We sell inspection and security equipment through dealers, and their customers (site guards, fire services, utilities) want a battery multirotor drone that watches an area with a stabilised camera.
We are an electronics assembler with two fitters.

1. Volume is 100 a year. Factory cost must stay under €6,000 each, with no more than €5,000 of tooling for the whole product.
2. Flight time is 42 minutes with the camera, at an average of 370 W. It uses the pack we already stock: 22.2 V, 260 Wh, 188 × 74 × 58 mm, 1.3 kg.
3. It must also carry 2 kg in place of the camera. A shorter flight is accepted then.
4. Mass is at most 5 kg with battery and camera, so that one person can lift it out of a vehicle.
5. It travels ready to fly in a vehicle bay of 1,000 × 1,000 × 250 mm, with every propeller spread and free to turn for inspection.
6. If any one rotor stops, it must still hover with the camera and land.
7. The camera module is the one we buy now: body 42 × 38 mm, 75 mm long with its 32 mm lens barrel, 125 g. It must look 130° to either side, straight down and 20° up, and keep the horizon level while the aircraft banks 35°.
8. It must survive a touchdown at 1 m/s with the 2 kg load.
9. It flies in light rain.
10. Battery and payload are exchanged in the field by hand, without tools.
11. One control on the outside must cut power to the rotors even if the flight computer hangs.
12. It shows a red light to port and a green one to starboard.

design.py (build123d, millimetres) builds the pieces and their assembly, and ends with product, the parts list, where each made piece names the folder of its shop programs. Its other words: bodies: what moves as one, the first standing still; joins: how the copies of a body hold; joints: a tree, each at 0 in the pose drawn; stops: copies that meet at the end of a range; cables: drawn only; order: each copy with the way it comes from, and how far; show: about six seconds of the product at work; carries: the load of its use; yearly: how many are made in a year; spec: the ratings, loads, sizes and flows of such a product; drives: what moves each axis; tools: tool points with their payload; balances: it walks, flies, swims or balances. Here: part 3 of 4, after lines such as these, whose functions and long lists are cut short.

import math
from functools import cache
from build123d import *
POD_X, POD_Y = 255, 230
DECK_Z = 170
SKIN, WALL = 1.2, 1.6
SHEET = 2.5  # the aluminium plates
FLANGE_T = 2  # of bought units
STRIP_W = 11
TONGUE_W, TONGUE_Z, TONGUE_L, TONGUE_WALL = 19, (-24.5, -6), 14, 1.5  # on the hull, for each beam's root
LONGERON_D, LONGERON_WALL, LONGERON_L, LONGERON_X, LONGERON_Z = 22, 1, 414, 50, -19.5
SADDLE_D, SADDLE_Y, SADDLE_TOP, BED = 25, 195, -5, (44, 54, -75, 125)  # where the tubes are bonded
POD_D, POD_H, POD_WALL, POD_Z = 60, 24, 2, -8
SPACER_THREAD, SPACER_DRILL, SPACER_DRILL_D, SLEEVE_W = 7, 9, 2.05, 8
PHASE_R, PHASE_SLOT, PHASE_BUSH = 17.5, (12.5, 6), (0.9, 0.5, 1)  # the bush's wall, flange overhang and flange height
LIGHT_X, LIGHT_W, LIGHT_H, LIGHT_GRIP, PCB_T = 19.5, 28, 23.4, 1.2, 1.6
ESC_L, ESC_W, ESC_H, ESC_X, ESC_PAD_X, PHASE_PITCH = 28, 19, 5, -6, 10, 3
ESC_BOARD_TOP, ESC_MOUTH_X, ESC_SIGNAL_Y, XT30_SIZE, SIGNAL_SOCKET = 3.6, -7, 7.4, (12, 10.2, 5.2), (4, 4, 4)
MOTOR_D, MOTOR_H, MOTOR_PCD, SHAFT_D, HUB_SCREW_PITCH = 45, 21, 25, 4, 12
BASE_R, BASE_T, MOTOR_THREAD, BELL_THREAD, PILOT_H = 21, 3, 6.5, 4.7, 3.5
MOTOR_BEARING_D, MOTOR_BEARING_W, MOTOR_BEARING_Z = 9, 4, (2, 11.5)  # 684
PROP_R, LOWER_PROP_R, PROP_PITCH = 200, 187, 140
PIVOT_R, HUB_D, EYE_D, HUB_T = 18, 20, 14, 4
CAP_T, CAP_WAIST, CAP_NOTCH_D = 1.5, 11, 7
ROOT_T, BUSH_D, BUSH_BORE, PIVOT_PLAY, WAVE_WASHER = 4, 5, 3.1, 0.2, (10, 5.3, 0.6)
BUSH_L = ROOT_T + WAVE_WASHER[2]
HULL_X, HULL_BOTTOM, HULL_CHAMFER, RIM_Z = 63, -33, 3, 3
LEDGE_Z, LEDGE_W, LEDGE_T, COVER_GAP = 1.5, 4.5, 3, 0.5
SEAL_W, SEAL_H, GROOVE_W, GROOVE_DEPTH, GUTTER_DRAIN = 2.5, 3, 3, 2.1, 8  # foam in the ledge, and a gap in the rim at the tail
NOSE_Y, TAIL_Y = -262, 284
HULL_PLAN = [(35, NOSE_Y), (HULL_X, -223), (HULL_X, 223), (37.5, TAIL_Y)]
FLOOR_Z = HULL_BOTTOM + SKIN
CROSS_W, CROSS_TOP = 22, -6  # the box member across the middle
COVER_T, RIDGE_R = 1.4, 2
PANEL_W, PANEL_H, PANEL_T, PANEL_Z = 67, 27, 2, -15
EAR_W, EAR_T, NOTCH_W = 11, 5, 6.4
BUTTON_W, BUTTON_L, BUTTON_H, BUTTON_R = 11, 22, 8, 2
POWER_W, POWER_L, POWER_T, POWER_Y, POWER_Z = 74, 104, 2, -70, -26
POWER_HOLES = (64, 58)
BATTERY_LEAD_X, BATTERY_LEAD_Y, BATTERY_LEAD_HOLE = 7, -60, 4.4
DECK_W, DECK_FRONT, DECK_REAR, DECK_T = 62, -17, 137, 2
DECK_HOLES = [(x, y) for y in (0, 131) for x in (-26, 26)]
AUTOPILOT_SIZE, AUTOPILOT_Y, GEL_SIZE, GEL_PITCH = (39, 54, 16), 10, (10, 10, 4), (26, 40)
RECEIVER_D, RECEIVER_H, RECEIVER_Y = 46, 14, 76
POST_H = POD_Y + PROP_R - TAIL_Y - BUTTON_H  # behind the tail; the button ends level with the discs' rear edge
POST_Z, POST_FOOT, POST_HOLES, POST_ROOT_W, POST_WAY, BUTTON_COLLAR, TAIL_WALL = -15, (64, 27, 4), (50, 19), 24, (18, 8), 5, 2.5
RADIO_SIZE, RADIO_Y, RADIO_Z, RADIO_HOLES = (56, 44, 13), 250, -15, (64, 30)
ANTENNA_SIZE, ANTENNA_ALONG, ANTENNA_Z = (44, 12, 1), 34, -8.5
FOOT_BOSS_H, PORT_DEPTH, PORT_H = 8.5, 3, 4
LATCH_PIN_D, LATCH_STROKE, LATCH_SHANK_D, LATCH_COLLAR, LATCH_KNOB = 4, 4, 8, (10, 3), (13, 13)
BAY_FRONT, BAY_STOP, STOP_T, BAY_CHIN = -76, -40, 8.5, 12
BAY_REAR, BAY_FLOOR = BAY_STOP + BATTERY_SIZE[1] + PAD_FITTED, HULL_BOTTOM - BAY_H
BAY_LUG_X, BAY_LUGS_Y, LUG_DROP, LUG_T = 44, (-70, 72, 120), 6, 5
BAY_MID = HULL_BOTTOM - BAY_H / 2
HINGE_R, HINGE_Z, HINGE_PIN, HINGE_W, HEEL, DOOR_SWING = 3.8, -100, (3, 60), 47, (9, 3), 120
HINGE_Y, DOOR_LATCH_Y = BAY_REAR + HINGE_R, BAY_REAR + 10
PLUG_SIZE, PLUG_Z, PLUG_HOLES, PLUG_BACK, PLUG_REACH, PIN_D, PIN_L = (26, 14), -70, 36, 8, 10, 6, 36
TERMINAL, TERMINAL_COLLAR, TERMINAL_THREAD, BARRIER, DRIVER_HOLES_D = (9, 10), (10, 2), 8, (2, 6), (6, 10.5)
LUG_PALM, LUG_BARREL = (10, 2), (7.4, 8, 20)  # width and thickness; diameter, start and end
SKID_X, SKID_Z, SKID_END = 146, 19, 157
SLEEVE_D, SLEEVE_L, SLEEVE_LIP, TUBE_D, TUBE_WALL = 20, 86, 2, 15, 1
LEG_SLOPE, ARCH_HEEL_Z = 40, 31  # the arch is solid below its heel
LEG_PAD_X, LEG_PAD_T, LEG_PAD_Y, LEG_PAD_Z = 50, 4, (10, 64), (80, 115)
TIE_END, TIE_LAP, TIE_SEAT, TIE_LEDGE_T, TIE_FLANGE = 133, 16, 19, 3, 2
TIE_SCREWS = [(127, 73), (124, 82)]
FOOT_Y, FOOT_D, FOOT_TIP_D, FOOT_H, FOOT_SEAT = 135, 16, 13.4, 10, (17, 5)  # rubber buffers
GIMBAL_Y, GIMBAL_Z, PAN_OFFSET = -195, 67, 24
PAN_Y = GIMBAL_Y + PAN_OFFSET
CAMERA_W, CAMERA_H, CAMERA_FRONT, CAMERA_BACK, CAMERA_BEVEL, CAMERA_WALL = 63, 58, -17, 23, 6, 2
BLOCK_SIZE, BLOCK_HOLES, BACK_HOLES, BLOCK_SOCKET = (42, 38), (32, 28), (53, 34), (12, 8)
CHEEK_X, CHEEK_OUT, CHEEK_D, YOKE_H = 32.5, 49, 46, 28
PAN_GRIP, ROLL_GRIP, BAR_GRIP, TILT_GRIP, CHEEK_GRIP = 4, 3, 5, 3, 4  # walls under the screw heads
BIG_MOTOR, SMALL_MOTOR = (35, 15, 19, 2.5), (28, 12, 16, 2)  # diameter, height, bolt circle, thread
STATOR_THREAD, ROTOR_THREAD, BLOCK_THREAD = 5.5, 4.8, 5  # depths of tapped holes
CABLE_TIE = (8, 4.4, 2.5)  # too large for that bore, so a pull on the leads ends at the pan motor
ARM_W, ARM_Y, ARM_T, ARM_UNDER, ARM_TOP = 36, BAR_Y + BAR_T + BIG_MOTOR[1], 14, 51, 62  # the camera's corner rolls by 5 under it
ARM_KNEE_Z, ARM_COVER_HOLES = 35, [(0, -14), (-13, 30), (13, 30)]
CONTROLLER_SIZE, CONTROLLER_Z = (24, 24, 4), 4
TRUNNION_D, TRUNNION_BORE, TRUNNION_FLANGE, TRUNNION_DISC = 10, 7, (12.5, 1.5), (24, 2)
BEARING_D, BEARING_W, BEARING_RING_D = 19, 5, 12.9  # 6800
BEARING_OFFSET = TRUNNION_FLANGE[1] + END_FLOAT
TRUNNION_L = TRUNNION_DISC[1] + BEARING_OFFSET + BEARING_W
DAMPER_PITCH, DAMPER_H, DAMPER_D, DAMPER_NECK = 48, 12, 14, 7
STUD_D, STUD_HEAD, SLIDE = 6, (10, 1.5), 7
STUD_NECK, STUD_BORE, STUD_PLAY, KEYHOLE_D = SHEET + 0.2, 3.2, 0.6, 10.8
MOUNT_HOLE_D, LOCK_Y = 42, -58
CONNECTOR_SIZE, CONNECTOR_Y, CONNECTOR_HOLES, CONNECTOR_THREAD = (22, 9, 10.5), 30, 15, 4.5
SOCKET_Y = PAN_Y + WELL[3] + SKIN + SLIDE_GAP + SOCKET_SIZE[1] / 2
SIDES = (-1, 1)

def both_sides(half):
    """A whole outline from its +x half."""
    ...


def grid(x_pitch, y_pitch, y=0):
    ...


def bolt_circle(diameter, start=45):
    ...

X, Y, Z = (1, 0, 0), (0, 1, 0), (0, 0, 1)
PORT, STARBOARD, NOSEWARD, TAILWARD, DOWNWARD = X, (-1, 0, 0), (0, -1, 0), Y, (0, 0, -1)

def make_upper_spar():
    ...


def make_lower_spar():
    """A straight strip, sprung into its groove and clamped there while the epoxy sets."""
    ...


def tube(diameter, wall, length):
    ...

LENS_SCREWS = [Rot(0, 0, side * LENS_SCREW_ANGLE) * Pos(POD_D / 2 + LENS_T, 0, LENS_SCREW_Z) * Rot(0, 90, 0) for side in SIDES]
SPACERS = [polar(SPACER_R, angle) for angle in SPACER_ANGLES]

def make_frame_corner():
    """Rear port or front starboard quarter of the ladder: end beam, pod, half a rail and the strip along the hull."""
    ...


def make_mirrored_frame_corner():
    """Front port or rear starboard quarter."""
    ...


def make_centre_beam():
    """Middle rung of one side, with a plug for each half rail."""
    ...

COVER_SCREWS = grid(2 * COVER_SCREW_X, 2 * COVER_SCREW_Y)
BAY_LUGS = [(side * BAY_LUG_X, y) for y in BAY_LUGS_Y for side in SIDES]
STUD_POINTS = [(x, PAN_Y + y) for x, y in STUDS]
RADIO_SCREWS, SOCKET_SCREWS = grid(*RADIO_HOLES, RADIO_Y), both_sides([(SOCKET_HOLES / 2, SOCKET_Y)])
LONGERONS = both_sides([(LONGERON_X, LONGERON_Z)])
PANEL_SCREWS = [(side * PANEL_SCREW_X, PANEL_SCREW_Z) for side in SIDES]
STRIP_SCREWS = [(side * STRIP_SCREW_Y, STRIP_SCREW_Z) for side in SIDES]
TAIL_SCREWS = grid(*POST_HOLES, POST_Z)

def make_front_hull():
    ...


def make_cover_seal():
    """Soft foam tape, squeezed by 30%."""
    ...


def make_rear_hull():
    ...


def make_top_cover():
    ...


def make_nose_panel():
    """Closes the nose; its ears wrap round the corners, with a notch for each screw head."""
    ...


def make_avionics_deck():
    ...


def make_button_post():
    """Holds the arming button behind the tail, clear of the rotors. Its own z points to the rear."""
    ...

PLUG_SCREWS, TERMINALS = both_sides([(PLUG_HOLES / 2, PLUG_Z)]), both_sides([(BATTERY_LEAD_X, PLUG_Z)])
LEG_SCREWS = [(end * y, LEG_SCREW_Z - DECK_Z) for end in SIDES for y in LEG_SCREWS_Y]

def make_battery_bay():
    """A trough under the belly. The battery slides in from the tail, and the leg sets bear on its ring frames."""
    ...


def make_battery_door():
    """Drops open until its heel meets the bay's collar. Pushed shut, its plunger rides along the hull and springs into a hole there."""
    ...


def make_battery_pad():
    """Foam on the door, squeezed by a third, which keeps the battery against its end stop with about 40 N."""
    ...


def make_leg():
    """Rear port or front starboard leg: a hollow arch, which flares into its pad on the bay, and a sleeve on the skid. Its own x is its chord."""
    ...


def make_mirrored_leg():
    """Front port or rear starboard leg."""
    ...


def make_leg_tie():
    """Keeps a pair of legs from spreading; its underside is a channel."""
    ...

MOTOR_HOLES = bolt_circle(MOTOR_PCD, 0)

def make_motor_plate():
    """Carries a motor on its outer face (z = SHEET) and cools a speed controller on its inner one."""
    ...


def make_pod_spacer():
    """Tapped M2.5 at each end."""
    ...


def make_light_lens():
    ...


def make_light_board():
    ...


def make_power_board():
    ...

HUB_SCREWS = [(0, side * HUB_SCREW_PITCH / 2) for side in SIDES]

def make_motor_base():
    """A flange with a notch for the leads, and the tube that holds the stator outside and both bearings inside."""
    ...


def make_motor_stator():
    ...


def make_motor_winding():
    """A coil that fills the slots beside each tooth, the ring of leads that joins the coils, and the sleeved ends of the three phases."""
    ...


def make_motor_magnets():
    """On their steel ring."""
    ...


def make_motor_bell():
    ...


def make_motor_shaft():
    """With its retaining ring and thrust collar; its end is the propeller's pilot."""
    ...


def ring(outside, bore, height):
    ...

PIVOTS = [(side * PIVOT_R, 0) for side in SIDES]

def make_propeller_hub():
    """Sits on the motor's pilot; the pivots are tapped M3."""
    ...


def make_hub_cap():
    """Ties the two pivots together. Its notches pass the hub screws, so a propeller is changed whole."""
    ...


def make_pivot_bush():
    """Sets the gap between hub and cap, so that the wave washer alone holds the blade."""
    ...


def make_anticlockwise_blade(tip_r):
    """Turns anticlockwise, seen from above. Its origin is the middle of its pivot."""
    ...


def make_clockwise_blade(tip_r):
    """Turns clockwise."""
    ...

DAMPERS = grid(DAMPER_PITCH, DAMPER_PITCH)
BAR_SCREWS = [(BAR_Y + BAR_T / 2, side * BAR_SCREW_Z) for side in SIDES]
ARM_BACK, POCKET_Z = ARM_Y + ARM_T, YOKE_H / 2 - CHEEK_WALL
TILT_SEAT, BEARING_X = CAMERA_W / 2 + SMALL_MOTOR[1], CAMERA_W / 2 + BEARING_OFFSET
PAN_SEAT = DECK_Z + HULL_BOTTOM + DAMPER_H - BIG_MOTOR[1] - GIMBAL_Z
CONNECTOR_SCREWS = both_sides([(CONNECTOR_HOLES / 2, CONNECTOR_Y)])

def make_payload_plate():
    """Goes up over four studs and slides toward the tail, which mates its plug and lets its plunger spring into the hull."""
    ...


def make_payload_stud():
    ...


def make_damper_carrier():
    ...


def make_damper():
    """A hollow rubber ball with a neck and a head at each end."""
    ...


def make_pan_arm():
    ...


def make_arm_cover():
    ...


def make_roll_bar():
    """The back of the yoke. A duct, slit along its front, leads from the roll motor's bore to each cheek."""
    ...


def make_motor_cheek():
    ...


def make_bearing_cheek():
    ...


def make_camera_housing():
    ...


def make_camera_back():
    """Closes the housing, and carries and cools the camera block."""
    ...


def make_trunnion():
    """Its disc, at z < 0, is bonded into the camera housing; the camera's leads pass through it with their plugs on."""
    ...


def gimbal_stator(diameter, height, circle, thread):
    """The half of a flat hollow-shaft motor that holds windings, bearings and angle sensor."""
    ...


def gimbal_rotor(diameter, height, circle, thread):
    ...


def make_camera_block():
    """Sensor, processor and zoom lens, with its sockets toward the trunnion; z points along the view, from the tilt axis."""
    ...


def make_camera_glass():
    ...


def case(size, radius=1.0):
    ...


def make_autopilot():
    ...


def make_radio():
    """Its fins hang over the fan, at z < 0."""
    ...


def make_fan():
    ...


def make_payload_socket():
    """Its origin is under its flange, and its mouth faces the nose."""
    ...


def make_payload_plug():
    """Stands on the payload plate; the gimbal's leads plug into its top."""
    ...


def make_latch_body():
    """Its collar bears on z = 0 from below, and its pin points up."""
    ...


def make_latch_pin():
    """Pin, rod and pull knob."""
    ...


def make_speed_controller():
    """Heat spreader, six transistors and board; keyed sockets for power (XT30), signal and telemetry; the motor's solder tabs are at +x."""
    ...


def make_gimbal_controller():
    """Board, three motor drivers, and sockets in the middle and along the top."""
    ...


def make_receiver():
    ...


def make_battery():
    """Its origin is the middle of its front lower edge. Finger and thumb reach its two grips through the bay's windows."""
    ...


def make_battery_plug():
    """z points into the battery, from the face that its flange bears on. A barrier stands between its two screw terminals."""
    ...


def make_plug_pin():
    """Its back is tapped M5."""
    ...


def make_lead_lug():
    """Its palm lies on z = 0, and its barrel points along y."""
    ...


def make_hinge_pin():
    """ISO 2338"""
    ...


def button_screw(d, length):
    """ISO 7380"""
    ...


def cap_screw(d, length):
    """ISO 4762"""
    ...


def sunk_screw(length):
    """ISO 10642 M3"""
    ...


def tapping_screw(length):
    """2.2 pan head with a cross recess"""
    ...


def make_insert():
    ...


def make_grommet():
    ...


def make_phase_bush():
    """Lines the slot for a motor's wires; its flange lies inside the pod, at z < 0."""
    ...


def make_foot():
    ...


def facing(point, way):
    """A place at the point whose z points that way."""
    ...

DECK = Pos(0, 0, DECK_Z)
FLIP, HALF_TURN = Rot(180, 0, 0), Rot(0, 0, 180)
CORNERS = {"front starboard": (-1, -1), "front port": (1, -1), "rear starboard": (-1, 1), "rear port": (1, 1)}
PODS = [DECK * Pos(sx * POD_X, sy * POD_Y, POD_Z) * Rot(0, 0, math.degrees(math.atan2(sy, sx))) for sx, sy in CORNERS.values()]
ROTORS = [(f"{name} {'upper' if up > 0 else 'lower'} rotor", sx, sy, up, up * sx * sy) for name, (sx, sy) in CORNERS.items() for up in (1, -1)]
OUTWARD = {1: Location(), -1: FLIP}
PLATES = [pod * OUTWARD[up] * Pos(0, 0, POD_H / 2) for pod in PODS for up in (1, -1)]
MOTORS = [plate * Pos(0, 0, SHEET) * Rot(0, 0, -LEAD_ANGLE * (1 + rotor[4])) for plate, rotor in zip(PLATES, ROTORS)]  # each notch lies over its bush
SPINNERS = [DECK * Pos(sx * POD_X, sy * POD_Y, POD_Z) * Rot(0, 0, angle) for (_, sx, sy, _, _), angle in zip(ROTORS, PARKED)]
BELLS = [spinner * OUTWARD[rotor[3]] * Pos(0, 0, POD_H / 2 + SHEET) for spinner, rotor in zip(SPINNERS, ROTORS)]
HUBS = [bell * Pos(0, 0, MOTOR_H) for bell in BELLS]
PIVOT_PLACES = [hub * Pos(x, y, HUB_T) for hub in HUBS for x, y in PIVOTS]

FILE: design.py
BLADE_Z = POD_H / 2 + SHEET + MOTOR_H + HUB_T + ROOT_T / 2
BLADES = {(up, hand): [spinner * Rot(0, 0, turn) * Pos(PIVOT_R, 0, up * BLADE_Z) for spinner, rotor in zip(SPINNERS, ROTORS) if rotor[3:] == (up, hand) for turn in (180, 0)]
          for up in SIDES for hand in SIDES}
CONTROLLERS = [DECK * Pos(sx * (POD_X + ESC_X), sy * POD_Y, POD_Z + up * POD_H / 2) * Rot(0, 0, 90 - 90 * sx) * OUTWARD[-up] for _, sx, sy, up, _ in ROTORS]
PHASE_BUSHES = [DECK * Pos(sx * (POD_X + PHASE_R), sy * POD_Y, POD_Z + up * POD_H / 2) * OUTWARD[up] for _, sx, sy, up, _ in ROTORS]
LIGHTS = [pod * facing((LIGHT_X, 0, 0), X) for pod in PODS]
GEAR = [HALF_TURN, Location()]
AVIONICS = DECK * Pos(0, 0, CROSS_TOP + DECK_T)
POST = DECK * facing((0, TAIL_Y, POST_Z), TAILWARD)
ANTENNA_SLANT = math.degrees(math.atan2(HULL_X - HULL_PLAN[3][0], TAIL_Y - HULL_PLAN[2][1]))
ANTENNAS = [DECK * Pos(side * HULL_X, HULL_PLAN[2][1], ANTENNA_Z) * Rot(0, 0, side * ANTENNA_SLANT) * facing((-side * SKIN, ANTENNA_ALONG, 0), (-side, 0, 0)) for side in SIDES]
PLUG = DECK * facing((0, BAY_STOP - STOP_T, PLUG_Z), TAILWARD)
LUGS = [DECK * facing((x, BAY_STOP - STOP_T - PLUG_BACK, z), NOSEWARD) for x, z in TERMINALS]
MOUNT = DECK * Pos(0, PAN_Y, HULL_BOTTOM)
LATCHES = [MOUNT * Pos(0, LOCK_Y, -SHEET), DECK * Pos(0, DOOR_LATCH_Y, HULL_BOTTOM - COVER_GAP - SHEET)]
GIMBAL = Pos(0, GIMBAL_Y, GIMBAL_Z)
PAN_MOTOR = GIMBAL * Pos(0, PAN_OFFSET, PAN_SEAT)
ROLL_MOTOR = GIMBAL * facing((0, ARM_Y, 0), NOSEWARD)
TILT_MOTOR = GIMBAL * facing((TILT_SEAT, 0, 0), (-1, 0, 0))
CAMERA = GIMBAL * facing((0, 0, 0), NOSEWARD)
CAMERA_LID = GIMBAL * facing((0, CAMERA_BACK, 0), TAILWARD)
TRUNNION = GIMBAL * facing((-CAMERA_W / 2, 0, 0), (-1, 0, 0))

# Each insert's mouth faces its screw.
COVER_INSERTS = [DECK * Pos(x, y, LEDGE_Z) for x, y in COVER_SCREWS]
STRIP_INSERTS = [DECK * facing((side * HULL_X, y, z), (side, 0, 0)) for y, z in STRIP_SCREWS for side in SIDES]
PANEL_INSERTS = [DECK * facing((x, NOSE_Y + EAR_T, z), NOSEWARD) for x, z in PANEL_SCREWS]
TAIL_INSERTS = [DECK * facing((x, TAIL_Y, z), TAILWARD) for x, z in TAIL_SCREWS]
POWER_INSERTS = [DECK * Pos(x, y, POWER_Z) for x, y in grid(*POWER_HOLES, POWER_Y)]
DECK_INSERTS = [DECK * Pos(x, y, CROSS_TOP) for x, y in DECK_HOLES]
MOUNT_INSERTS = [DECK * Pos(x, y, HULL_BOTTOM) * FLIP for x, y in STUD_POINTS]
LUG_INSERTS = [DECK * Pos(x, y, HULL_BOTTOM - LUG_DROP) * FLIP for x, y in BAY_LUGS]
LEG_INSERTS = [DECK * facing((side * LEG_PAD_X, y, z), (side, 0, 0)) for side in SIDES for y, z in LEG_SCREWS]
TIE_INSERTS = [end * Pos(x, y, TIE_SEAT) * FLIP for end in GEAR for x, y in both_sides(TIE_SCREWS)]
HULL_INSERTS = [*COVER_INSERTS, *STRIP_INSERTS, *PANEL_INSERTS, *POWER_INSERTS, *DECK_INSERTS, *MOUNT_INSERTS, *LUG_INSERTS, *TAIL_INSERTS]


def above(places, height):
    return [place * Pos(0, 0, height) for place in places]


def into_stator(motor, size, grip):
    return [motor * Pos(x, y, -grip) * FLIP for x, y in bolt_circle(size[2])]


def into_rotor(motor, size, grip):
    return [motor * Pos(x, y, size[1] + grip) for x, y in bolt_circle(size[2])]


SCREWS = {
    "Motor screw": [plate * Pos(x, y, 0) * FLIP for plate in PLATES for x, y in MOTOR_HOLES],
    "Pod screw": [plate * Pos(x, y, SHEET) for plate in PLATES for x, y in SPACERS],
    "Hub screw": [hub * Pos(x, y, HUB_T) for hub in HUBS for x, y in HUB_SCREWS],
    "Pivot screw": above(PIVOT_PLACES, BUSH_L + CAP_T),
    "Lens screw": [pod * place for pod in PODS for place in LENS_SCREWS],
    "Frame screw": above(STRIP_INSERTS, STRIP_W),
    "Cover screw": above(COVER_INSERTS, COVER_T),
    "Panel screw": above(PANEL_INSERTS, PANEL_T),
    "Board screw": above(POWER_INSERTS, POWER_T),
    "Deck screw": above(DECK_INSERTS, DECK_T),
    "Bay screw": above(LUG_INSERTS, LUG_T),
    "Leg screw": above(LEG_INSERTS, LEG_PAD_T),
    "Tie screw": above(TIE_INSERTS, TIE_LEDGE_T),
    "Stud screw": above(MOUNT_INSERTS, STUD_NECK + STUD_HEAD[1]),
    "Terminal screw": above(LUGS, LUG_PALM[1]),
    "Connector screw": [MOUNT * Pos(x, y, -SHEET) * FLIP for x, y in CONNECTOR_SCREWS],
    "Unit screw": [DECK * Pos(x, y, z + FLANGE_T) for centres, z in ((RADIO_SCREWS, RADIO_Z), (SOCKET_SCREWS, HULL_BOTTOM + FOOT_BOSS_H)) for x, y in centres],
    "Post screw": above(TAIL_INSERTS, POST_FOOT[2]),
    "Plug screw": [PLUG * Pos(x, 0, -FLANGE_T) * FLIP for x, _ in PLUG_SCREWS],
    "Carrier screw": into_rotor(PAN_MOTOR, BIG_MOTOR, SHEET),
    "Arm screw": [*into_stator(PAN_MOTOR, BIG_MOTOR, PAN_GRIP), *into_stator(ROLL_MOTOR, BIG_MOTOR, ROLL_GRIP), *into_rotor(ROLL_MOTOR, BIG_MOTOR, BAR_GRIP)],
    "Camera screw": [*into_rotor(TILT_MOTOR, SMALL_MOTOR, CAMERA_WALL), *into_stator(TILT_MOTOR, SMALL_MOTOR, TILT_GRIP),
                     *[CAMERA_LID * Pos(x, y, SHEET) for x, y in grid(*BLOCK_HOLES)]],
    "Cheek screw": [GIMBAL * facing((side * (CHEEK_X + CHEEK_GRIP), y, z), (side, 0, 0)) for side in SIDES for y, z in BAR_SCREWS],
    "Lid screw": [*[CAMERA_LID * Pos(x, y, SHEET) for x, y in grid(*BACK_HOLES)], *[GIMBAL * facing((x, ARM_BACK + WALL, z), TAILWARD) for x, z in ARM_COVER_HOLES]],
}


def copies(piece, places):
    return [place * piece for place in places]


if __name__ == "__main__":
    corner, mirrored_corner = make_frame_corner(), make_mirrored_frame_corner()
    lens, light_board, insert = make_light_lens(), make_light_board(), make_insert()
    m3_short, m3_medium, tapping_short, tapping_long = button_screw(3, 8), button_screw(3, 10), tapping_screw(8), tapping_screw(9.5)
    assembly = Compound(children=[
        DECK * make_front_hull(),  # Front hull-1
        DECK * make_rear_hull(),  # Rear hull-1
        *copies(corner, [DECK * HALF_TURN, DECK]),  # Frame corner
        *copies(mirrored_corner, [DECK, DECK * HALF_TURN]),  # Mirrored frame corner
        *copies(make_centre_beam(), [DECK * HALF_TURN, DECK]),  # Centre beam
        *copies(make_upper_spar(), [DECK * HALF_TURN, DECK]),  # Upper spar
        *copies(make_lower_spar(), [DECK * HALF_TURN, DECK]),  # Lower spar
        *copies(tube(LONGERON_D, LONGERON_WALL, LONGERON_L), [DECK * facing((x, 0, z), Y) for x, z in LONGERONS]),  # Longeron
        DECK * make_top_cover(),  # Top cover-1
        DECK * Pos(0, 0, LEDGE_Z - GROOVE_DEPTH) * make_cover_seal(),  # Cover seal-1
        DECK * make_nose_panel(),  # Nose panel-1
        DECK * make_battery_bay(),  # Battery bay-1
        DECK * make_battery_door(),  # Battery door-1
        DECK * facing((-HINGE_PIN[1] / 2, HINGE_Y, HINGE_Z), X) * make_hinge_pin(),  # Hinge pin-1
        *copies(make_latch_body(), LATCHES),  # Latch body
        *copies(make_latch_pin(), LATCHES),  # Latch pin
        DECK * facing((0, BAY_REAR, BAY_MID), NOSEWARD) * make_battery_pad(),  # Battery pad-1
        DECK * Pos(0, BAY_STOP, BAY_FLOOR) * make_battery(),  # Battery-1
        PLUG * make_battery_plug(),  # Battery plug-1

        *copies(make_plug_pin(), [PLUG * Pos(side * BATTERY_LEAD_X, 0, 0) for side in SIDES]),  # Plug pin
        *copies(make_lead_lug(), LUGS),  # Lead lug
        *copies(make_leg(), [end * Rot(0, LEG_SLOPE, 0) for end in GEAR]),  # Leg
        *copies(make_mirrored_leg(), [end * Rot(0, -LEG_SLOPE, 0) for end in GEAR]),  # Mirrored leg
        *copies(make_leg_tie(), GEAR),  # Leg tie
        *copies(tube(TUBE_D, TUBE_WALL, 2 * (SKID_END - SLEEVE_LIP)), [facing((side * SKID_X, 0, SKID_Z), Y) for side in SIDES]),  # Skid tube
        *copies(make_foot(), [Pos(x, y, FOOT_H) for x, y in grid(2 * SKID_X, 2 * FOOT_Y)]),  # Foot
        *copies(make_motor_plate(), PLATES),  # Motor plate
        *copies(make_pod_spacer(), [pod * Pos(x, y, -POD_H / 2) for pod in PODS for x, y in SPACERS]),  # Pod spacer
        *copies(lens, PODS[0::2]),  # Green lens
        *copies(lens, PODS[1::2]),  # Red lens
        *copies(light_board, LIGHTS[0::2]),  # Green light board
        *copies(light_board, LIGHTS[1::2]),  # Red light board
        *copies(make_speed_controller(), CONTROLLERS),  # Speed controller
        *copies(make_phase_bush(), PHASE_BUSHES),  # Phase bush
        *copies(make_motor_base(), MOTORS),  # Motor base
        *copies(make_motor_stator(), MOTORS),  # Motor stator
        *copies(make_motor_winding(), MOTORS),  # Motor winding
        *copies(ring(MOTOR_BEARING_D, SHAFT_D, MOTOR_BEARING_W), [motor * Pos(0, 0, z) for motor in MOTORS for z in MOTOR_BEARING_Z]),  # Motor bearing
        *copies(make_motor_bell(), BELLS),  # Motor bell
        *copies(make_motor_magnets(), BELLS),  # Motor magnets
        *copies(make_motor_shaft(), BELLS),  # Motor shaft
        *copies(make_propeller_hub(), HUBS),  # Propeller hub
        *copies(make_hub_cap(), above(HUBS, HUB_T + BUSH_L)),  # Hub cap
        *copies(make_pivot_bush(), PIVOT_PLACES),  # Pivot bush
        *copies(ring(*WAVE_WASHER), above(PIVOT_PLACES, ROOT_T)),  # Wave washer
        *copies(make_anticlockwise_blade(PROP_R), BLADES[1, 1]),  # Anticlockwise blade
        *copies(make_clockwise_blade(PROP_R), BLADES[1, -1]),  # Clockwise blade
        *copies(make_anticlockwise_blade(LOWER_PROP_R), BLADES[-1, 1]),  # Lower anticlockwise blade
        *copies(make_clockwise_blade(LOWER_PROP_R), BLADES[-1, -1]),  # Lower clockwise blade
        DECK * Pos(0, POWER_Y, POWER_Z) * make_power_board(),  # Power board-1
        DECK * Pos(0, 0, CROSS_TOP) * make_avionics_deck(),  # Avionics deck-1
        *copies(case(GEL_SIZE), [AVIONICS * Pos(x, y, 0) for x, y in grid(*GEL_PITCH, AUTOPILOT_Y)]),  # Gel pad
        AVIONICS * Pos(0, AUTOPILOT_Y, GEL_SIZE[2]) * make_autopilot(),  # Autopilot-1
        AVIONICS * Pos(0, RECEIVER_Y, 0) * make_receiver(),  # Satellite receiver-1
        POST * make_button_post(),  # Button post-1
        POST * Pos(0, 0, POST_H) * case((BUTTON_W, BUTTON_L, BUTTON_H), BUTTON_R),  # Arming button-1
        DECK * Pos(0, RADIO_Y, RADIO_Z) * make_radio(),  # Radio-1
        DECK * Pos(0, RADIO_Y, FLOOR_Z) * make_fan(),  # Fan-1
        *copies(case(ANTENNA_SIZE), ANTENNAS),  # Antenna
        DECK * Pos(0, SOCKET_Y, HULL_BOTTOM + FOOT_BOSS_H) * make_payload_socket(),  # Payload socket-1
        *copies(make_payload_stud(), MOUNT_INSERTS),  # Payload stud
        MOUNT * Pos(0, 0, -SHEET) * make_payload_plate(),  # Payload plate-1
        MOUNT * make_payload_plug(),  # Payload plug-1
        *copies(make_damper(), [MOUNT * Pos(x, y, 0) for x, y in DAMPERS]),  # Damper
        MOUNT * Pos(0, 0, DAMPER_H) * make_damper_carrier(),  # Damper carrier-1
        MOUNT * Pos(0, 0, DAMPER_H) * make_grommet(),  # Grommet-1
        PAN_MOTOR * FLIP * ring(*CABLE_TIE),  # Cable tie-1
        PAN_MOTOR * gimbal_stator(*BIG_MOTOR),  # Pan stator-1
        PAN_MOTOR * gimbal_rotor(*BIG_MOTOR),  # Pan rotor-1
        GIMBAL * make_pan_arm(),  # Pan arm-1
        GIMBAL * Pos(0, ARM_BACK, 0) * make_arm_cover(),  # Arm cover-1
        GIMBAL * facing((0, ARM_BACK, CONTROLLER_Z), NOSEWARD) * make_gimbal_controller(),  # Gimbal controller-1
        ROLL_MOTOR * gimbal_stator(*BIG_MOTOR),  # Roll stator-1
        ROLL_MOTOR * gimbal_rotor(*BIG_MOTOR),  # Roll rotor-1
        GIMBAL * make_roll_bar(),  # Roll bar-1
        GIMBAL * make_motor_cheek(),  # Motor cheek-1
        GIMBAL * make_bearing_cheek(),  # Bearing cheek-1
        TILT_MOTOR * gimbal_stator(*SMALL_MOTOR),  # Tilt stator-1
        TILT_MOTOR * gimbal_rotor(*SMALL_MOTOR),  # Tilt rotor-1
        TRUNNION * make_trunnion(),  # Trunnion-1
        TRUNNION * Pos(0, 0, -TRUNNION_DISC[1]) * ring(TRUNNION_BORE, TRUNNION_BORE - 1, TRUNNION_L),  # Cable bush-1
        TRUNNION * Pos(0, 0, BEARING_OFFSET) * ring(BEARING_RING_D, TRUNNION_D, BEARING_W),  # Bearing inner ring-1
        TRUNNION * Pos(0, 0, BEARING_OFFSET) * ring(BEARING_D, BEARING_RING_D + 0.1, BEARING_W),  # Bearing outer ring-1
        GIMBAL * make_camera_housing(),  # Camera housing-1
        CAMERA_LID * make_camera_back(),  # Camera back-1
        CAMERA * make_camera_block(),  # Camera block-1
        CAMERA * make_camera_glass(),  # Camera glass-1
        *copies(insert, HULL_INSERTS),  # Hull insert
        *copies(insert, LEG_INSERTS),  # Bay insert
        *copies(insert, TIE_INSERTS),  # Tie insert
        *copies(sunk_screw(8), SCREWS["Motor screw"]),  # Motor screw
        *copies(button_screw(2.5, 8), SCREWS["Pod screw"]),  # Pod screw
        *copies(m3_short, SCREWS["Hub screw"]),  # Hub screw
        *copies(m3_medium, SCREWS["Pivot screw"]),  # Pivot screw
        *copies(tapping_long, SCREWS["Lens screw"]),  # Lens screw
        *copies(cap_screw(3, 16), SCREWS["Frame screw"]),  # Frame screw
        *copies(button_screw(3, 6), SCREWS["Cover screw"]),  # Cover screw
        *copies(m3_short, SCREWS["Panel screw"]),  # Panel screw
        *copies(m3_short, SCREWS["Board screw"]),  # Board screw
        *copies(m3_short, SCREWS["Deck screw"]),  # Deck screw
        *copies(m3_medium, SCREWS["Bay screw"]),  # Bay screw
        *copies(m3_medium, SCREWS["Leg screw"]),  # Leg screw
        *copies(m3_short, SCREWS["Tie screw"]),  # Tie screw
        *copies(m3_medium, SCREWS["Stud screw"]),  # Stud screw
        *copies(button_screw(5, 8), SCREWS["Terminal screw"]),  # Terminal screw
        *copies(cap_screw(2, 6), SCREWS["Connector screw"]),  # Connector screw
        *copies(tapping_short, SCREWS["Unit screw"]),  # Unit screw
        *copies(m3_medium, SCREWS["Post screw"]),  # Post screw
        *copies(tapping_short, SCREWS["Plug screw"]),  # Plug screw
        *copies(cap_screw(2.5, 6), SCREWS["Carrier screw"]),  # Carrier screw
        *copies(cap_screw(2.5, 8), SCREWS["Arm screw"]),  # Arm screw
        *copies(cap_screw(2, 6), SCREWS["Camera screw"]),  # Camera screw
        *copies(tapping_long, SCREWS["Cheek screw"]),  # Cheek screw
        *copies(tapping_short, SCREWS["Lid screw"]),  # Lid screw
    ])


# ---------------------------------------------------------------- product

NYLON, BLACK_METAL, BRIGHT_METAL, BLACK_STEEL, STAINLESS = "#2b2a28 plastic", "black anodised", "aluminium", "blackened steel", "stainless steel"
ALUMINIUM, CARBON = "aluminium 6061-T6", "#3a3a3a plastic"
MOTOR = "brushless outrunner motor 4006, 380 rpm/V, 22.2 V, 400 W"
BIG_GIMBAL_MOTOR = "hollow-shaft brushless gimbal motor 2804 with magnetic encoder and stop pin, 12 V, 4 W"
SMALL_GIMBAL_MOTOR = "hollow-shaft brushless gimbal motor 2204 with magnetic encoder, 12 V, 2.5 W"
PANEL_PLUG = "anti-spark panel plug with M5 screw terminals, 2 poles, 150 A"
LATCH = "spring-loaded index plunger with pull knob, knurled shank 8, pin 4, stroke 4, 4 to 10 N"
CAMERA_UNIT = "4K camera block with 3.5x zoom lens and inertial sensor, 12 V, 4 W"


def made(name, material, finish, folder=None, **more):
    return {name: {"folder": folder or name.lower().replace(" ", "_"), "material": material, "finish": finish, **more}}


def bought(name, what, finish, grams=None, **more):
    return {name: {"bought": what, "finish": finish, **({"grams": grams} if grams else {}), **more}}


def tapped(d, centres, z_from, z_to):
    pitch = {2: 0.4, 2.5: 0.45, 3: 0.5, 5: 0.8}[d]
    return [{"male": False, "d": d, "pitch": pitch, "from": [x, y, z_from], "to": [x, y, z_to]} for x, y in centres]


def gimbal_motor(axis, what, size, grams):
    _, height, circle, thread = size
    return {**bought(f"{axis} stator", what, BLACK_METAL, 0.55 * grams, threads=tapped(thread, bolt_circle(circle), 0, STATOR_THREAD)),
            **bought(f"{axis} rotor", what, BLACK_METAL, 0.45 * grams, threads=tapped(thread, bolt_circle(circle), height, height - ROTOR_THREAD))}


SINTERED = ("Front hull", "Rear hull", "Frame corner", "Mirrored frame corner", "Centre beam", "Nose panel", "Battery bay", "Battery door",
            "Leg", "Mirrored leg", "Leg tie", "Button post", "Pan arm", "Arm cover", "Roll bar", "Motor cheek", "Bearing cheek", "Camera housing")
FASTENERS = {
    ("ISO10642 M3x8", BLACK_STEEL): ["Motor screw"], ("ISO7380 M2.5x8", STAINLESS): ["Pod screw"], ("ISO4762 M3x16", STAINLESS): ["Frame screw"],
    ("ISO7380 M3x8", STAINLESS): ["Hub screw", "Board screw", "Deck screw", "Tie screw"], ("ISO7380 M3x10", STAINLESS): ["Pivot screw", "Bay screw", "Leg screw", "Stud screw", "Post screw"],
    ("ISO7380 M3x6", BLACK_STEEL): ["Cover screw"], ("ISO7380 M3x8", BLACK_STEEL): ["Panel screw"], ("ISO7380 M5x8", STAINLESS): ["Terminal screw"],
    ("TAPPING 2.2x9.5", STAINLESS): ["Lens screw", "Cheek screw"], ("TAPPING 2.2x8", STAINLESS): ["Unit screw", "Plug screw", "Lid screw"],
    ("ISO4762 M2.5x6", STAINLESS): ["Carrier screw"], ("ISO4762 M2.5x8", STAINLESS): ["Arm screw"], ("ISO4762 M2x6", STAINLESS): ["Camera screw", "Connector screw"],
    ("INSERT M3x5", "brass"): ["Hull insert", "Bay insert", "Tie insert"], ("FOOT 16x10", "black rubber"): ["Foot"], ("ISO2338 3x60", STAINLESS): ["Hinge pin"],
    ("BEARING 6800", "steel"): ["Bearing inner ring", "Bearing outer ring"]}
PIECES = [
    *[made(name, "PA12", NYLON) for name in SINTERED],
    made("Top cover", "ASA", NYLON),
    made("Battery pad", "foam", "dark grey foam"),
    made("Avionics deck", "phenolic laminate", "#3a4a32 plastic"),
    *[made(name, ALUMINIUM, BLACK_METAL) for name in ("Motor plate", "Payload plate", "Damper carrier", "Camera back")],
    *[made(name, ALUMINIUM, BRIGHT_METAL) for name in ("Hub cap", "Payload stud", "Trunnion")],  # cap, stud and hub are anodised without dye
    made("Pod spacer", ALUMINIUM, BRIGHT_METAL, threads=[*tapped(2.5, [(0, 0)], 0, SPACER_THREAD), *tapped(2.5, [(0, 0)], POD_H, POD_H - SPACER_THREAD)]),
    made("Propeller hub", ALUMINIUM, BRIGHT_METAL, threads=tapped(3, PIVOTS, HUB_T, 0)),
    made("Pivot bush", "brass C360", "brass"),
    made("Green lens", "acrylic", "#35f070 plastic", "light_lens"),
    made("Red lens", "acrylic", "#ff6a60 plastic", "light_lens"),
    *[made(name, "FR4", "green plastic") for name in ("Green light board", "Red light board", "Power board")],
    *[bought(f"{hand} blade", f"folding propeller blade 16 x 5.5, {hand.lower()}, carbon-filled nylon, from a balanced pair", "#303234 plastic", 9.6) for hand in ("Anticlockwise", "Clockwise")],
    *[bought(f"Lower {hand} blade", f"folding propeller blade 15 x 5.5, {hand}, carbon-filled nylon, from a balanced pair", "#303234 plastic", 9) for hand in ("anticlockwise", "clockwise")],
    *[bought(name, "pultruded carbon fibre strip 8 x 2 x 450", CARBON, 11.2) for name in ("Upper spar", "Lower spar")],
    bought("Longeron", "roll-wrapped carbon fibre tube 22 x 20 x 414, plies at 0 and 45 degrees", CARBON, 42),
    bought("Motor base", MOTOR, BLACK_METAL, 11, threads=tapped(3, MOTOR_HOLES, 0, MOTOR_THREAD)),
    bought("Motor stator", MOTOR, "steel", 18),
    bought("Motor winding", MOTOR, "copper", 15),
    bought("Motor bearing", MOTOR, "steel", 1),
    bought("Motor bell", MOTOR, BLACK_METAL, 10, threads=tapped(3, HUB_SCREWS, MOTOR_H, MOTOR_H - BELL_THREAD)),
    bought("Motor magnets", MOTOR, "nickel", 12),
    bought("Motor shaft", MOTOR, "steel", 2),
    bought("Speed controller", "brushless speed controller (ESC) 6S 25 V 35 A, conformal coated, with XT30 and signal sockets and thermal tape", "#1c3f8a plastic", 8),
    bought("Battery", "lithium battery pack 6S 22.2 V 11.7 Ah 260 Wh 15C, with 150 A fuse, protection board, thermistor and socket", "#44474c plastic", 1300),
    bought("Battery plug", PANEL_PLUG, "#e0b020 plastic", 9),
    bought("Plug pin", PANEL_PLUG, "brass", 10, threads=tapped(5, [(0, 0)], -PLUG_BACK, TERMINAL_THREAD - PLUG_BACK)),
    bought("Lead lug", "tinned copper ring terminal, 8 AWG, M5", "nickel", 4),
    bought("Latch body", LATCH, BLACK_STEEL, 4),
    bought("Latch pin", LATCH, BLACK_STEEL, 3),
    bought("Cover seal", "self-adhesive soft EPDM foam tape 2.5 x 3, 8 kPa", "dark grey foam", 1.2, material="foam"),
    bought("Skid tube", "carbon fibre tube 15 x 13 x 310", CARBON, 21),
    bought("Gel pad", "self-adhesive silicone gel pad 10 x 10 x 4", "#8fb8d8 rubber", 0.4, material="silicone"),
    bought("Autopilot", "autopilot flight controller with inertial sensors and barometer, 5 V 2.5 W", "#d9661f plastic", 42),
    bought("Satellite receiver", "GNSS receiver with compass, 5 V 1 W", "black plastic", 32),
    bought("Arming button", "latching illuminated push button switch 11 x 22, IP67, 30 V 0.1 A", "#8c8c88 plastic", 3),
    bought("Radio", "video and telemetry radio 2.4 GHz with heat sink, 12 V 8 W", "aluminium", 68),
    bought("Fan", "fan 40 x 40 x 10, IP55, 12 V 0.8 W", "black plastic", 14),
    bought("Antenna", "self-adhesive dipole antenna 2.4 GHz", "black plastic", 2),
    bought("Payload socket", "floating blind-mate connector with flange, 10 pins, 12 V 4 A", "white plastic", 4),
    bought("Payload plug", "blind-mate connector, 10 pins, 12 V 4 A", "white plastic", 4, threads=tapped(2, CONNECTOR_SCREWS, 0, CONNECTOR_THREAD)),
    bought("Damper", "gimbal damping ball 14 x 12", "black rubber", 1.5, material="silicone"),
    bought("Gimbal controller", "three-axis gimbal motor controller board, 12 V 3 A, 1.5 A a phase", "#1c3f8a plastic", 6),
    gimbal_motor("Pan", BIG_GIMBAL_MOTOR, BIG_MOTOR, 42),
    gimbal_motor("Roll", BIG_GIMBAL_MOTOR, BIG_MOTOR, 42),
    gimbal_motor("Tilt", SMALL_GIMBAL_MOTOR, SMALL_MOTOR, 24),
    bought("Camera block", CAMERA_UNIT, "#141414 plastic", 125, threads=tapped(2, grid(*BLOCK_HOLES), -CAMERA_BACK, BLOCK_THREAD - CAMERA_BACK)),
    bought("Camera glass", CAMERA_UNIT, "black glass", 2, material="glass"),
    bought("Wave washer", "light wave washer, one wave, 5.3 x 10 of 0.2 strip, free height 1.2, 17 N at 0.6", STAINLESS, 0.1),
    bought("Grommet", "flanged rubber cable bush 9 x 6.5", "black rubber", 0.2, material="rubber"),
    bought("Phase bush", "oval flanged rubber cable bush 12.5 x 6", "black rubber", 0.15, material="rubber"),
    bought("Cable tie", "cable tie 2.5 wide", "black plastic", 0.1),
    bought("Cable bush", "silicone cable sleeve 7 x 6 x 9", "black rubber", 0.1, material="silicone"),
    *[bought(name, what, finish) for (what, finish), names in FASTENERS.items() for name in names],
]


def each(name, numbers):
    return [f"{name}-{n}" for n in numbers]


def batch(name, k, size):
    """The copies of a piece that belong to the k-th of several like units."""
    return each(name, range(k * size + 1, (k + 1) * size + 1))


def blades_of(k):
    up, hand = ROTORS[k][3:]
    name = "Anticlockwise blade" if hand > 0 else "Clockwise blade"
    return batch(name if up > 0 else f"Lower {name.lower()}", sum(rotor[3:] == (up, hand) for rotor in ROTORS[:k]), 2)


def by_side(name, k):
    """Green to starboard, red to port."""
    return f"{('Green', 'Red')[k % 2]} {name}-{k // 2 + 1}"


def turning_motor(k):
    return [f"{name}-{k + 1}" for name in ("Motor bell", "Motor magnets", "Motor shaft")]


def fixed_motor(k):
    return [*[f"{name}-{k + 1}" for name in ("Motor base", "Motor stator", "Motor winding")], *batch("Motor bearing", k, 2)]


HULLS = ["Front hull-1", "Rear hull-1"]
POD_FRAMES = ["Frame corner-1", "Mirrored frame corner-1", "Mirrored frame corner-2", "Frame corner-2"]
LEGS = ["Leg-1", "Mirrored leg-1", "Mirrored leg-2", "Leg-2"]
BODIES = {
    "airframe": ["Front hull-1"],
    **{f"{name} blade {n + 1}": [blade] for k, (name, *_) in enumerate(ROTORS) for n, blade in enumerate(blades_of(k))},
    **{name: [*turning_motor(k), f"Propeller hub-{k + 1}", f"Hub cap-{k + 1}",
              *[copy for piece in ("Hub screw", "Pivot bush", "Wave washer", "Pivot screw") for copy in batch(piece, k, 2)]] for k, (name, *_) in enumerate(ROTORS)},
    "payload latch": ["Latch pin-1"], "door": ["Battery door-1", "Battery pad-1", "Latch body-2"], "door latch": ["Latch pin-2"],
    "pan arm": ["Pan stator-1", "Pan arm-1", "Cable tie-1", "Arm cover-1", "Gimbal controller-1", "Roll stator-1", *each("Arm screw", range(1, 9)), *each("Lid screw", (5, 6, 7))],
    "yoke": ["Roll rotor-1", "Roll bar-1", "Motor cheek-1", "Bearing cheek-1", "Tilt stator-1", "Bearing outer ring-1",
             *batch("Arm screw", 2, 4), *batch("Cheek screw", 0, 4), *batch("Camera screw", 1, 4)],
    "camera": ["Tilt rotor-1", "Camera housing-1", "Camera back-1", "Camera block-1", "Camera glass-1", "Trunnion-1", "Cable bush-1", "Bearing inner ring-1",
               *batch("Camera screw", 0, 4), *batch("Camera screw", 2, 4), *batch("Lid screw", 0, 4)]}


def hull_half(place):
    return HULLS[place.position.Y > CROSS_W / 2]


JOINS = [
    # epoxy; the frames and spacers set on a jig that holds the four motor seats in one plane
    ["Front hull-1", "Rear hull-1", "glue"],
    *[[longeron, half, "glue"] for longeron in each("Longeron", (1, 2)) for half in HULLS],
    *[[f"{spar}-{k + 1}", piece, "glue"] for spar in ("Upper spar", "Lower spar") for k, half in enumerate(HULLS) for piece in (half, *POD_FRAMES[2 * k:2 * k + 2])],
    *[[frame, f"Centre beam-{k % 2 + 1}", "glue"] for k, frame in enumerate(POD_FRAMES)],
    *[[frame, hull_half(pod), "glue"] for frame, pod in zip(POD_FRAMES, PODS)],
    *[[beam, "Front hull-1", "glue"] for beam in each("Centre beam", (1, 2))],
    *[[spacer, frame, "glue"] for k, frame in enumerate(POD_FRAMES) for spacer in batch("Pod spacer", k, 3)],
    *[[leg, f"Skid tube-{k % 2 + 1}", "glue"] for k, leg in enumerate(LEGS)],
    ["Trunnion-1", "Camera housing-1", "glue"], ["Bearing outer ring-1", "Bearing cheek-1", "glue"], ["Latch body-2", "Battery door-1", "glue"],
    # a drop in each of the bay's knuckles, from outside; the door turns on the pin
    ["Hinge pin-1", "Battery bay-1", "glue"],
    # the plunger's knurl bites into the plate
    ["Latch body-1", "Payload plate-1", "press"],
    # knurled inserts, melted in with a hot tip
    *[[f"Hull insert-{k + 1}", hull_half(place), "press"] for k, place in enumerate(HULL_INSERTS)],
    *[[f"Bay insert-{k + 1}", "Battery bay-1", "press"] for k in range(len(LEG_INSERTS))],
    *[[f"Tie insert-{k + 1}", f"Leg tie-{k // 4 + 1}", "press"] for k in range(len(TIE_INSERTS))],
    # medium threadlocker, which a key undoes; the other socket screws have it too
    *[[fastener, f"{into}-{k + 1}", "glue"] for name, into, size in (("Motor screw", "Motor base", 4), ("Hub screw", "Motor bell", 2), ("Pivot screw", "Propeller hub", 2))
      for k in range(8) for fastener in batch(name, k, size)],
    *[[fastener, spacer, "glue"] for k in range(8) for fastener, spacer in zip(batch("Pod screw", k, 3), batch("Pod spacer", k // 2, 3)[::ROTORS[k][3]])],
    # their own adhesive backing, or double-sided tape (thermal under the speed controllers), which peels off for a change
    *[[leg, f"Foot-{k + 1}", "glue"] for k, leg in enumerate(LEGS)],
    *[[f"Speed controller-{n}", f"Motor plate-{n}", "glue"] for n in range(1, 9)],
    *[[pad, other, "glue"] for pad in batch("Gel pad", 0, 4) for other in ("Avionics deck-1", "Autopilot-1")],
    *[[piece, "Rear hull-1", "glue"] for piece in ("Antenna-1", "Antenna-2", "Fan-1")],
    *[["Cover seal-1", half, "glue"] for half in HULLS],
    ["Satellite receiver-1", "Avionics deck-1", "glue"], ["Battery pad-1", "Battery door-1", "glue"], ["Gimbal controller-1", "Arm cover-1", "glue"],
    # a bead of neutral silicone, which is cut for a change; on a light board it also relieves the lead
    *[[by_side("light board", k), frame, "glue"] for k, frame in enumerate(POD_FRAMES)],
    *[[f"Phase bush-{n}", f"Motor plate-{n}", "glue"] for n in range(1, 9)],
    ["Arming button-1", "Button post-1", "glue"], ["Button post-1", "Rear hull-1", "glue"], ["Grommet-1", "Damper carrier-1", "glue"], ["Cable bush-1", "Trunnion-1", "glue"],
    # the soft heads are pulled through their holes
    *[[damper, plate, "snap"] for damper in batch("Damper", 0, 4) for plate in ("Payload plate-1", "Damper carrier-1")],
    # the camera comes with its front glass mounted
    ["Camera glass-1", "Camera block-1", "glue"]]

FOLD_RANGE = {1: [-99, 122], -1: [-130, 103]}  # a blade folds until it meets its hub, cap or motor bell
GIMBAL_POINT = [0, GIMBAL_Y, GIMBAL_Z]
JOINTS = [
    *[{"name": name, "type": "hinge", "on": "airframe", "moves": name, "at": list(motor.position), "axis": [0, 0, hand]} for (name, *_, hand), motor in zip(ROTORS, MOTORS)],
    *[{"name": f"{name} fold {n + 1}", "type": "hinge", "on": name, "moves": f"{name} blade {n + 1}", "at": list(PIVOT_PLACES[2 * k + n].position), "axis": [0, 0, hand],
       "range": FOLD_RANGE[up], "holds_by": [f"Wave washer-{2 * k + n + 1}", blade]} for k, (name, *_, up, hand) in enumerate(ROTORS) for n, blade in enumerate(blades_of(k))],
    *[{"name": name, "type": "slide", "on": holder, "moves": name, "at": list(LATCHES[k].position), "axis": DOWNWARD, "range": [0, LATCH_STROKE],
       "holds_by": [f"Latch pin-{k + 1}", f"Latch body-{k + 1}"]} for k, (name, holder) in enumerate((("payload latch", "airframe"), ("door latch", "door")))],
    {"name": "door", "type": "hinge", "on": "airframe", "moves": "door", "at": [0, HINGE_Y, DECK_Z + HINGE_Z], "axis": STARBOARD, "range": [0, DOOR_SWING],
     "after": {"door latch": LATCH_STROKE}, "holds_by": ["Latch pin-2", "Rear hull-1"]},
    # the gimbal's ranges are its controller's; with the power off, the pan motor's stop pin at 165 degrees each way spares the leads
    {"name": "pan", "type": "hinge", "on": "airframe", "moves": "pan arm", "at": list(PAN_MOTOR.position), "axis": Z, "range": [-150, 150]},
    {"name": "roll", "type": "hinge", "on": "pan arm", "moves": "yoke", "at": GIMBAL_POINT, "axis": Y, "range": [-45, 45]},
    {"name": "tilt", "type": "hinge", "on": "yoke", "moves": "camera", "at": GIMBAL_POINT, "axis": [-1, 0, 0], "range": [-90, 55]}]
STOPS = [{"joint": "door", "at": at, "between": ["Battery door-1", "Battery bay-1"]} for at in (0, DOOR_SWING)]
# A rotor motor gives 0.025 N m an ampere: 12 A for good and 18 A at most, which turns its propeller at 6,500 rpm.
# Hover takes 0.14 N m above and 0.1 below, and 0.22 in the front pods with 2 kg under the nose. The gimbal's motors are rated at 0.8 and 0.5 A.
DRIVES = [
    *[{"joint": name, "by": [f"Motor stator-{k + 1}", f"Motor bell-{k + 1}"], "rated": 0.3, "peak": 0.45, "speed": 6500 * 6} for k, (name, *_) in enumerate(ROTORS)],
    {"joint": "pan", "by": ["Pan rotor-1", "Pan stator-1"], "rated": 0.035, "peak": 0.05, "speed": 120},
    {"joint": "roll", "by": ["Roll stator-1", "Roll rotor-1"], "rated": 0.035, "peak": 0.05, "speed": 120},
    {"joint": "tilt", "by": ["Tilt stator-1", "Tilt rotor-1"], "rated": 0.02, "peak": 0.03, "speed": 120}]


def put(names, way=None, travel=30):
    return {"put": [names] if isinstance(names, str) else names, **({"from": way, "travel": travel} if way else {})}


def group(name, steps, way, travel):
    """Built aside, then put in as one."""
    return [{"group": name, "steps": steps}, put(f"@{name}", way, travel)]


def driven(name, places, numbers=None, travel=20):
    """Steps that put screws or inserts in along their own axes."""
    ways = {}
    for n in numbers or range(1, len(places) + 1):
        ways.setdefault(tuple(round(v, 4) + 0.0 for v in places[n - 1].z_axis.direction), []).append(f"{name}-{n}")
    return [put(names, way, travel) for way, names in ways.items()]


def screwed(name, numbers=None, travel=20):
    return driven(name, SCREWS[name], numbers, travel)


def drive_steps(k):
    """Plate, motor and controller are changed as one: with three screws out they tip open, and the controller is unplugged."""
    out = (0, 0, ROTORS[k][3])
    inward = (0, 0, -out[2])
    steps = [put(f"Motor plate-{k + 1}"), put(f"Phase bush-{k + 1}", inward), put([*fixed_motor(k), *turning_motor(k)], out),
             *screwed("Motor screw", range(4 * k + 1, 4 * k + 5)), put(f"Speed controller-{k + 1}", inward)]
    return group(f"drive {k + 1}", steps, out, 30)


def propeller_steps(k):
    out, pair = (0, 0, ROTORS[k][3]), (2 * k + 1, 2 * k + 2)
    steps = [put(f"Propeller hub-{k + 1}"), put(each("Pivot bush", pair), out), put(blades_of(k), out),
             put(each("Wave washer", pair), out), put(f"Hub cap-{k + 1}", out), *screwed("Pivot screw", pair)]
    return [*group(f"propeller {k + 1}", steps, out, 30), *screwed("Hub screw", pair)]


def side_steps(k, side):
    steps = [put(f"Centre beam-{k + 1}"), put(POD_FRAMES[k], NOSEWARD), put(POD_FRAMES[k + 2], TAILWARD)]
    return group(f"side frame {k + 1}", steps, (side, 0, 0), 180)


def leg_steps(k):
    four = range(4 * k + 1, 4 * k + 5)
    steps = [put(f"Leg tie-{k + 1}"), *driven("Tie insert", TIE_INSERTS, four), put(LEGS[2 * k], STARBOARD), put(LEGS[2 * k + 1], PORT), *screwed("Tie screw", four, 10)]
    return group(f"leg set {k + 1}", steps, TAILWARD, 100)


def latch_step(n, away):
    return {"put": [f"Latch body-{n}", f"Latch pin-{n}"], "path": [[0, 0, -SHEET - LATCH_STROKE - LATCH_COLLAR[1] - 1], [0, away, 0]]}


CAMERA_STEPS = [
    put("Camera housing-1"), put("Trunnion-1", STARBOARD), put("Cable bush-1", STARBOARD), put(["Tilt stator-1", "Tilt rotor-1"], PORT),
    {"put": batch("Camera screw", 0, 4), "path": [[-10, 0, 0], [0, 40, 0]]},
    *group("camera core", [put("Camera back-1"), put(["Camera block-1", "Camera glass-1"], NOSEWARD), *screwed("Camera screw", range(9, 13))], TAILWARD, 90),
    *screwed("Lid screw", range(1, 5))]
GIMBAL_STEPS = [
    put("Pan arm-1"), put(["Roll stator-1", "Roll rotor-1"], NOSEWARD), *screwed("Arm screw", range(5, 9)),
    put("Cable tie-1", Z), put(["Pan stator-1", "Pan rotor-1"], Z), *screwed("Arm screw", range(1, 5), 18),
    put("Roll bar-1", NOSEWARD), *screwed("Arm screw", range(9, 13)),
    *group("arm cover", [put("Arm cover-1"), put("Gimbal controller-1", NOSEWARD)], TAILWARD, 20), *screwed("Lid screw", (5, 6, 7)),
    *group("camera in its cheek", [*CAMERA_STEPS, put("Motor cheek-1", PORT), *screwed("Camera screw", range(5, 9))], NOSEWARD, 90),
    *screwed("Cheek screw", (3, 4)),
    *group("bearing in its cheek", [put("Bearing cheek-1"), put(["Bearing inner ring-1", "Bearing outer ring-1"], PORT)], STARBOARD, 30), *screwed("Cheek screw", (1, 2)),
    *group("damped mount", [put("Payload plate-1"), put("Payload plug-1", Z), *screwed("Connector screw"),
                            put(batch("Damper", 0, 4), Z), put("Damper carrier-1", Z), put("Grommet-1", Z)], Z, 30), *screwed("Carrier screw")]
AVIONICS_STEPS = [
    put("Avionics deck-1"),
    put(batch("Gel pad", 0, 4), Z), put("Autopilot-1", Z), put("Satellite receiver-1", Z)]
ORDER = [
    put("Front hull-1"), put(each("Longeron", (1, 2)), TAILWARD, 240), put("Rear hull-1", TAILWARD, 210), *driven("Hull insert", HULL_INSERTS),
    put(each("Upper spar", (1, 2)), PORT, 310), *[step for k, side in enumerate(SIDES) for step in side_steps(k, side)], *screwed("Frame screw"),
    put(each("Lower spar", (1, 2)), DOWNWARD, 40), put(batch("Pod spacer", 0, 12), Z), put([by_side("light board", k) for k in range(4)], Z),
    # each pod's leads are drawn straight through its beam from the open hull, with their plugs on
    *[step for k in range(8) for step in drive_steps(k)], *screwed("Pod screw"),
    *[put(by_side("lens", k), (sx, sy, 0)) for k, (sx, sy) in enumerate(CORNERS.values())], *screwed("Lens screw"),
    *group("bay", [put("Battery bay-1"), *driven("Bay insert", LEG_INSERTS), put(["Battery plug-1", *each("Plug pin", (1, 2))], Z, 60), *screwed("Plug screw", travel=40)],
           DOWNWARD, 20), *screwed("Bay screw"),
    *group("landing gear", [*leg_steps(0), put(each("Skid tube", (1, 2)), TAILWARD, 100), *leg_steps(1), put(batch("Foot", 0, 4), DOWNWARD)], DOWNWARD, 60),
    *screwed("Leg screw"),
    # the lugs hang straight down from the power board on its two leads, and come to lie on the plug's terminals
    put(["Power board-1", *each("Lead lug", (1, 2))], Z, 90), *screwed("Board screw"), *screwed("Terminal screw", travel=30),
    *[{"put": [f"Antenna-{k + 1}"], "path": [[-12 * side, 0, 0], [0, 0, 40]]} for k, side in enumerate(SIDES)],
    put(["Fan-1", "Payload socket-1"], Z, 50), put("Radio-1", Z, 50), *screwed("Unit screw"),
    *group("stop button", [put("Button post-1"), put("Arming button-1", TAILWARD)], TAILWARD, 30), *screwed("Post screw"),
    *group("avionics", AVIONICS_STEPS, Z, 30), *screwed("Deck screw"),
    put(batch("Payload stud", 0, 4), DOWNWARD), *screwed("Stud screw"),
    {"group": "gimbal", "steps": GIMBAL_STEPS}, {"put": ["@gimbal"], "path": [[0, -SLIDE, 0], [0, 0, -40]]},
    latch_step(1, -40),
    put("Nose panel-1", NOSEWARD), *screwed("Panel screw"), put("Cover seal-1", Z), put("Top cover-1", Z, 40), *screwed("Cover screw"),
    put("Battery-1", TAILWARD, 200),
    *group("door", [put("Battery door-1"), put("Battery pad-1", NOSEWARD)], TAILWARD, 30), put("Hinge pin-1", PORT, 70), latch_step(2, 30),
    *[step for k in range(8) for step in propeller_steps(k)]]


def flying(turns, seconds, **gimbal):
    return {"move": {**{name: 360 * turns for name, *_ in ROTORS}, **gimbal}, "seconds": seconds, "steady": True}


SHOW = [{"light": True, "seconds": 0.4}, flying(1, 1), flying(3, 1.2, pan=-80, tilt=-30), flying(6, 1.6, pan=80, tilt=-50, roll=35),
        flying(8, 1, pan=0, tilt=-90, roll=-35), flying(10, 1, tilt=0, roll=0)]


def wire(d, colour, *runs, bend=3.4):
    """A cable along straight runs with rounded corners; a run is its body, its origin and its corners."""
    through = []
    for body, origin, corners in runs:
        points = [(origin * Pos(corner)).position for corner in corners]
        ways = [(b - a).normalized() for a, b in zip(points, points[1:])]
        stops = [(points[0], ways[0])]
        for corner, before, after in zip(points[1:-1], ways, ways[1:]):
            angle = math.radians(before.get_angle(after))
            reach = max(bend * d * math.tan(angle / 2), d)
            stops += [(corner - before * reach, before), (corner + after * reach, after)]
        through += [[body, [round(v, 2) for v in point], [round(v, 3) for v in way]] for point, way in [*stops, (points[-1], ways[-1])]]
    return {"d": d, "finish": f"{colour} rubber", "through": through}


def inboard(d, colour, *corners, **more):
    return wire(d, colour, ("airframe", DECK, corners), **more)


BOARD_TOP = POWER_Z + POWER_T
AUTOPILOT_FRONT, AUTOPILOT_REAR = (AUTOPILOT_Y + side * AUTOPILOT_SIZE[1] / 2 for side in SIDES)
RADIO_TOP, SOCKET_TOP = RADIO_Z + RADIO_SIZE[2] + PORT_DEPTH, HULL_BOTTOM + CONNECTOR_SIZE[2]
POWER_D, SIGNAL_D, LEAD_D = 2.9, 1.6, 1.2  # 16 AWG silicone wire, a two-core lead, and a fine three-core lead
# Lanes to the pods: x in the open hull and y in the wire way, and the height at the turn between them
POWER_LANES, SIGNAL_LANE, LANES_Z, LIGHT_LANE_Z = {-1: (30, 211.7), 1: (26.5, 215.2)}, (22, 218.7), {1: -7.7, -1: -10.8}, -9.25
LANE_START, BESIDE_DECK = 160, (13, 9)  # the rear leads pass the avionics deck so much further out and higher
SLACK_TOP, KEEL_LANE_Z, TAIL_LANE_Z = 25, -15, 9
ARM_LANE_Y, CHEEK_LANE_X = ARM_Y + 6.5, 41

ESC_INPUT_X, ESC_OUTPUT_X = POD_X + ESC_X + ESC_MOUTH_X, POD_X + ESC_X + ESC_PAD_X


def beside_deck(sx, lane, z, y):
    return sx * (lane[0] + BESIDE_DECK[0]), y, z + BESIDE_DECK[1]


def to_pod(sx, sy, lane, z, spread, mouth_z):
    """Along the open hull, under the upper spar, and out through the end beam."""
    x, y = lane
    start = beside_deck(sx, lane, z, DECK_REAR) if sy > 0 else (sx * x, -LANE_START, z)
    return [start, *[(sx * x, SADDLE_Y - 15, z)] * (sy > 0), (sx * x, sy * y, z), (sx * (HULL_X + 2 * TONGUE_L), sy * y, z - 3.5),
            (sx * (POD_X - 60), sy * (POD_Y - 2.5 + spread), z + 1.5), (sx * (POD_X - 32), sy * (POD_Y - 2 + spread), mouth_z)]
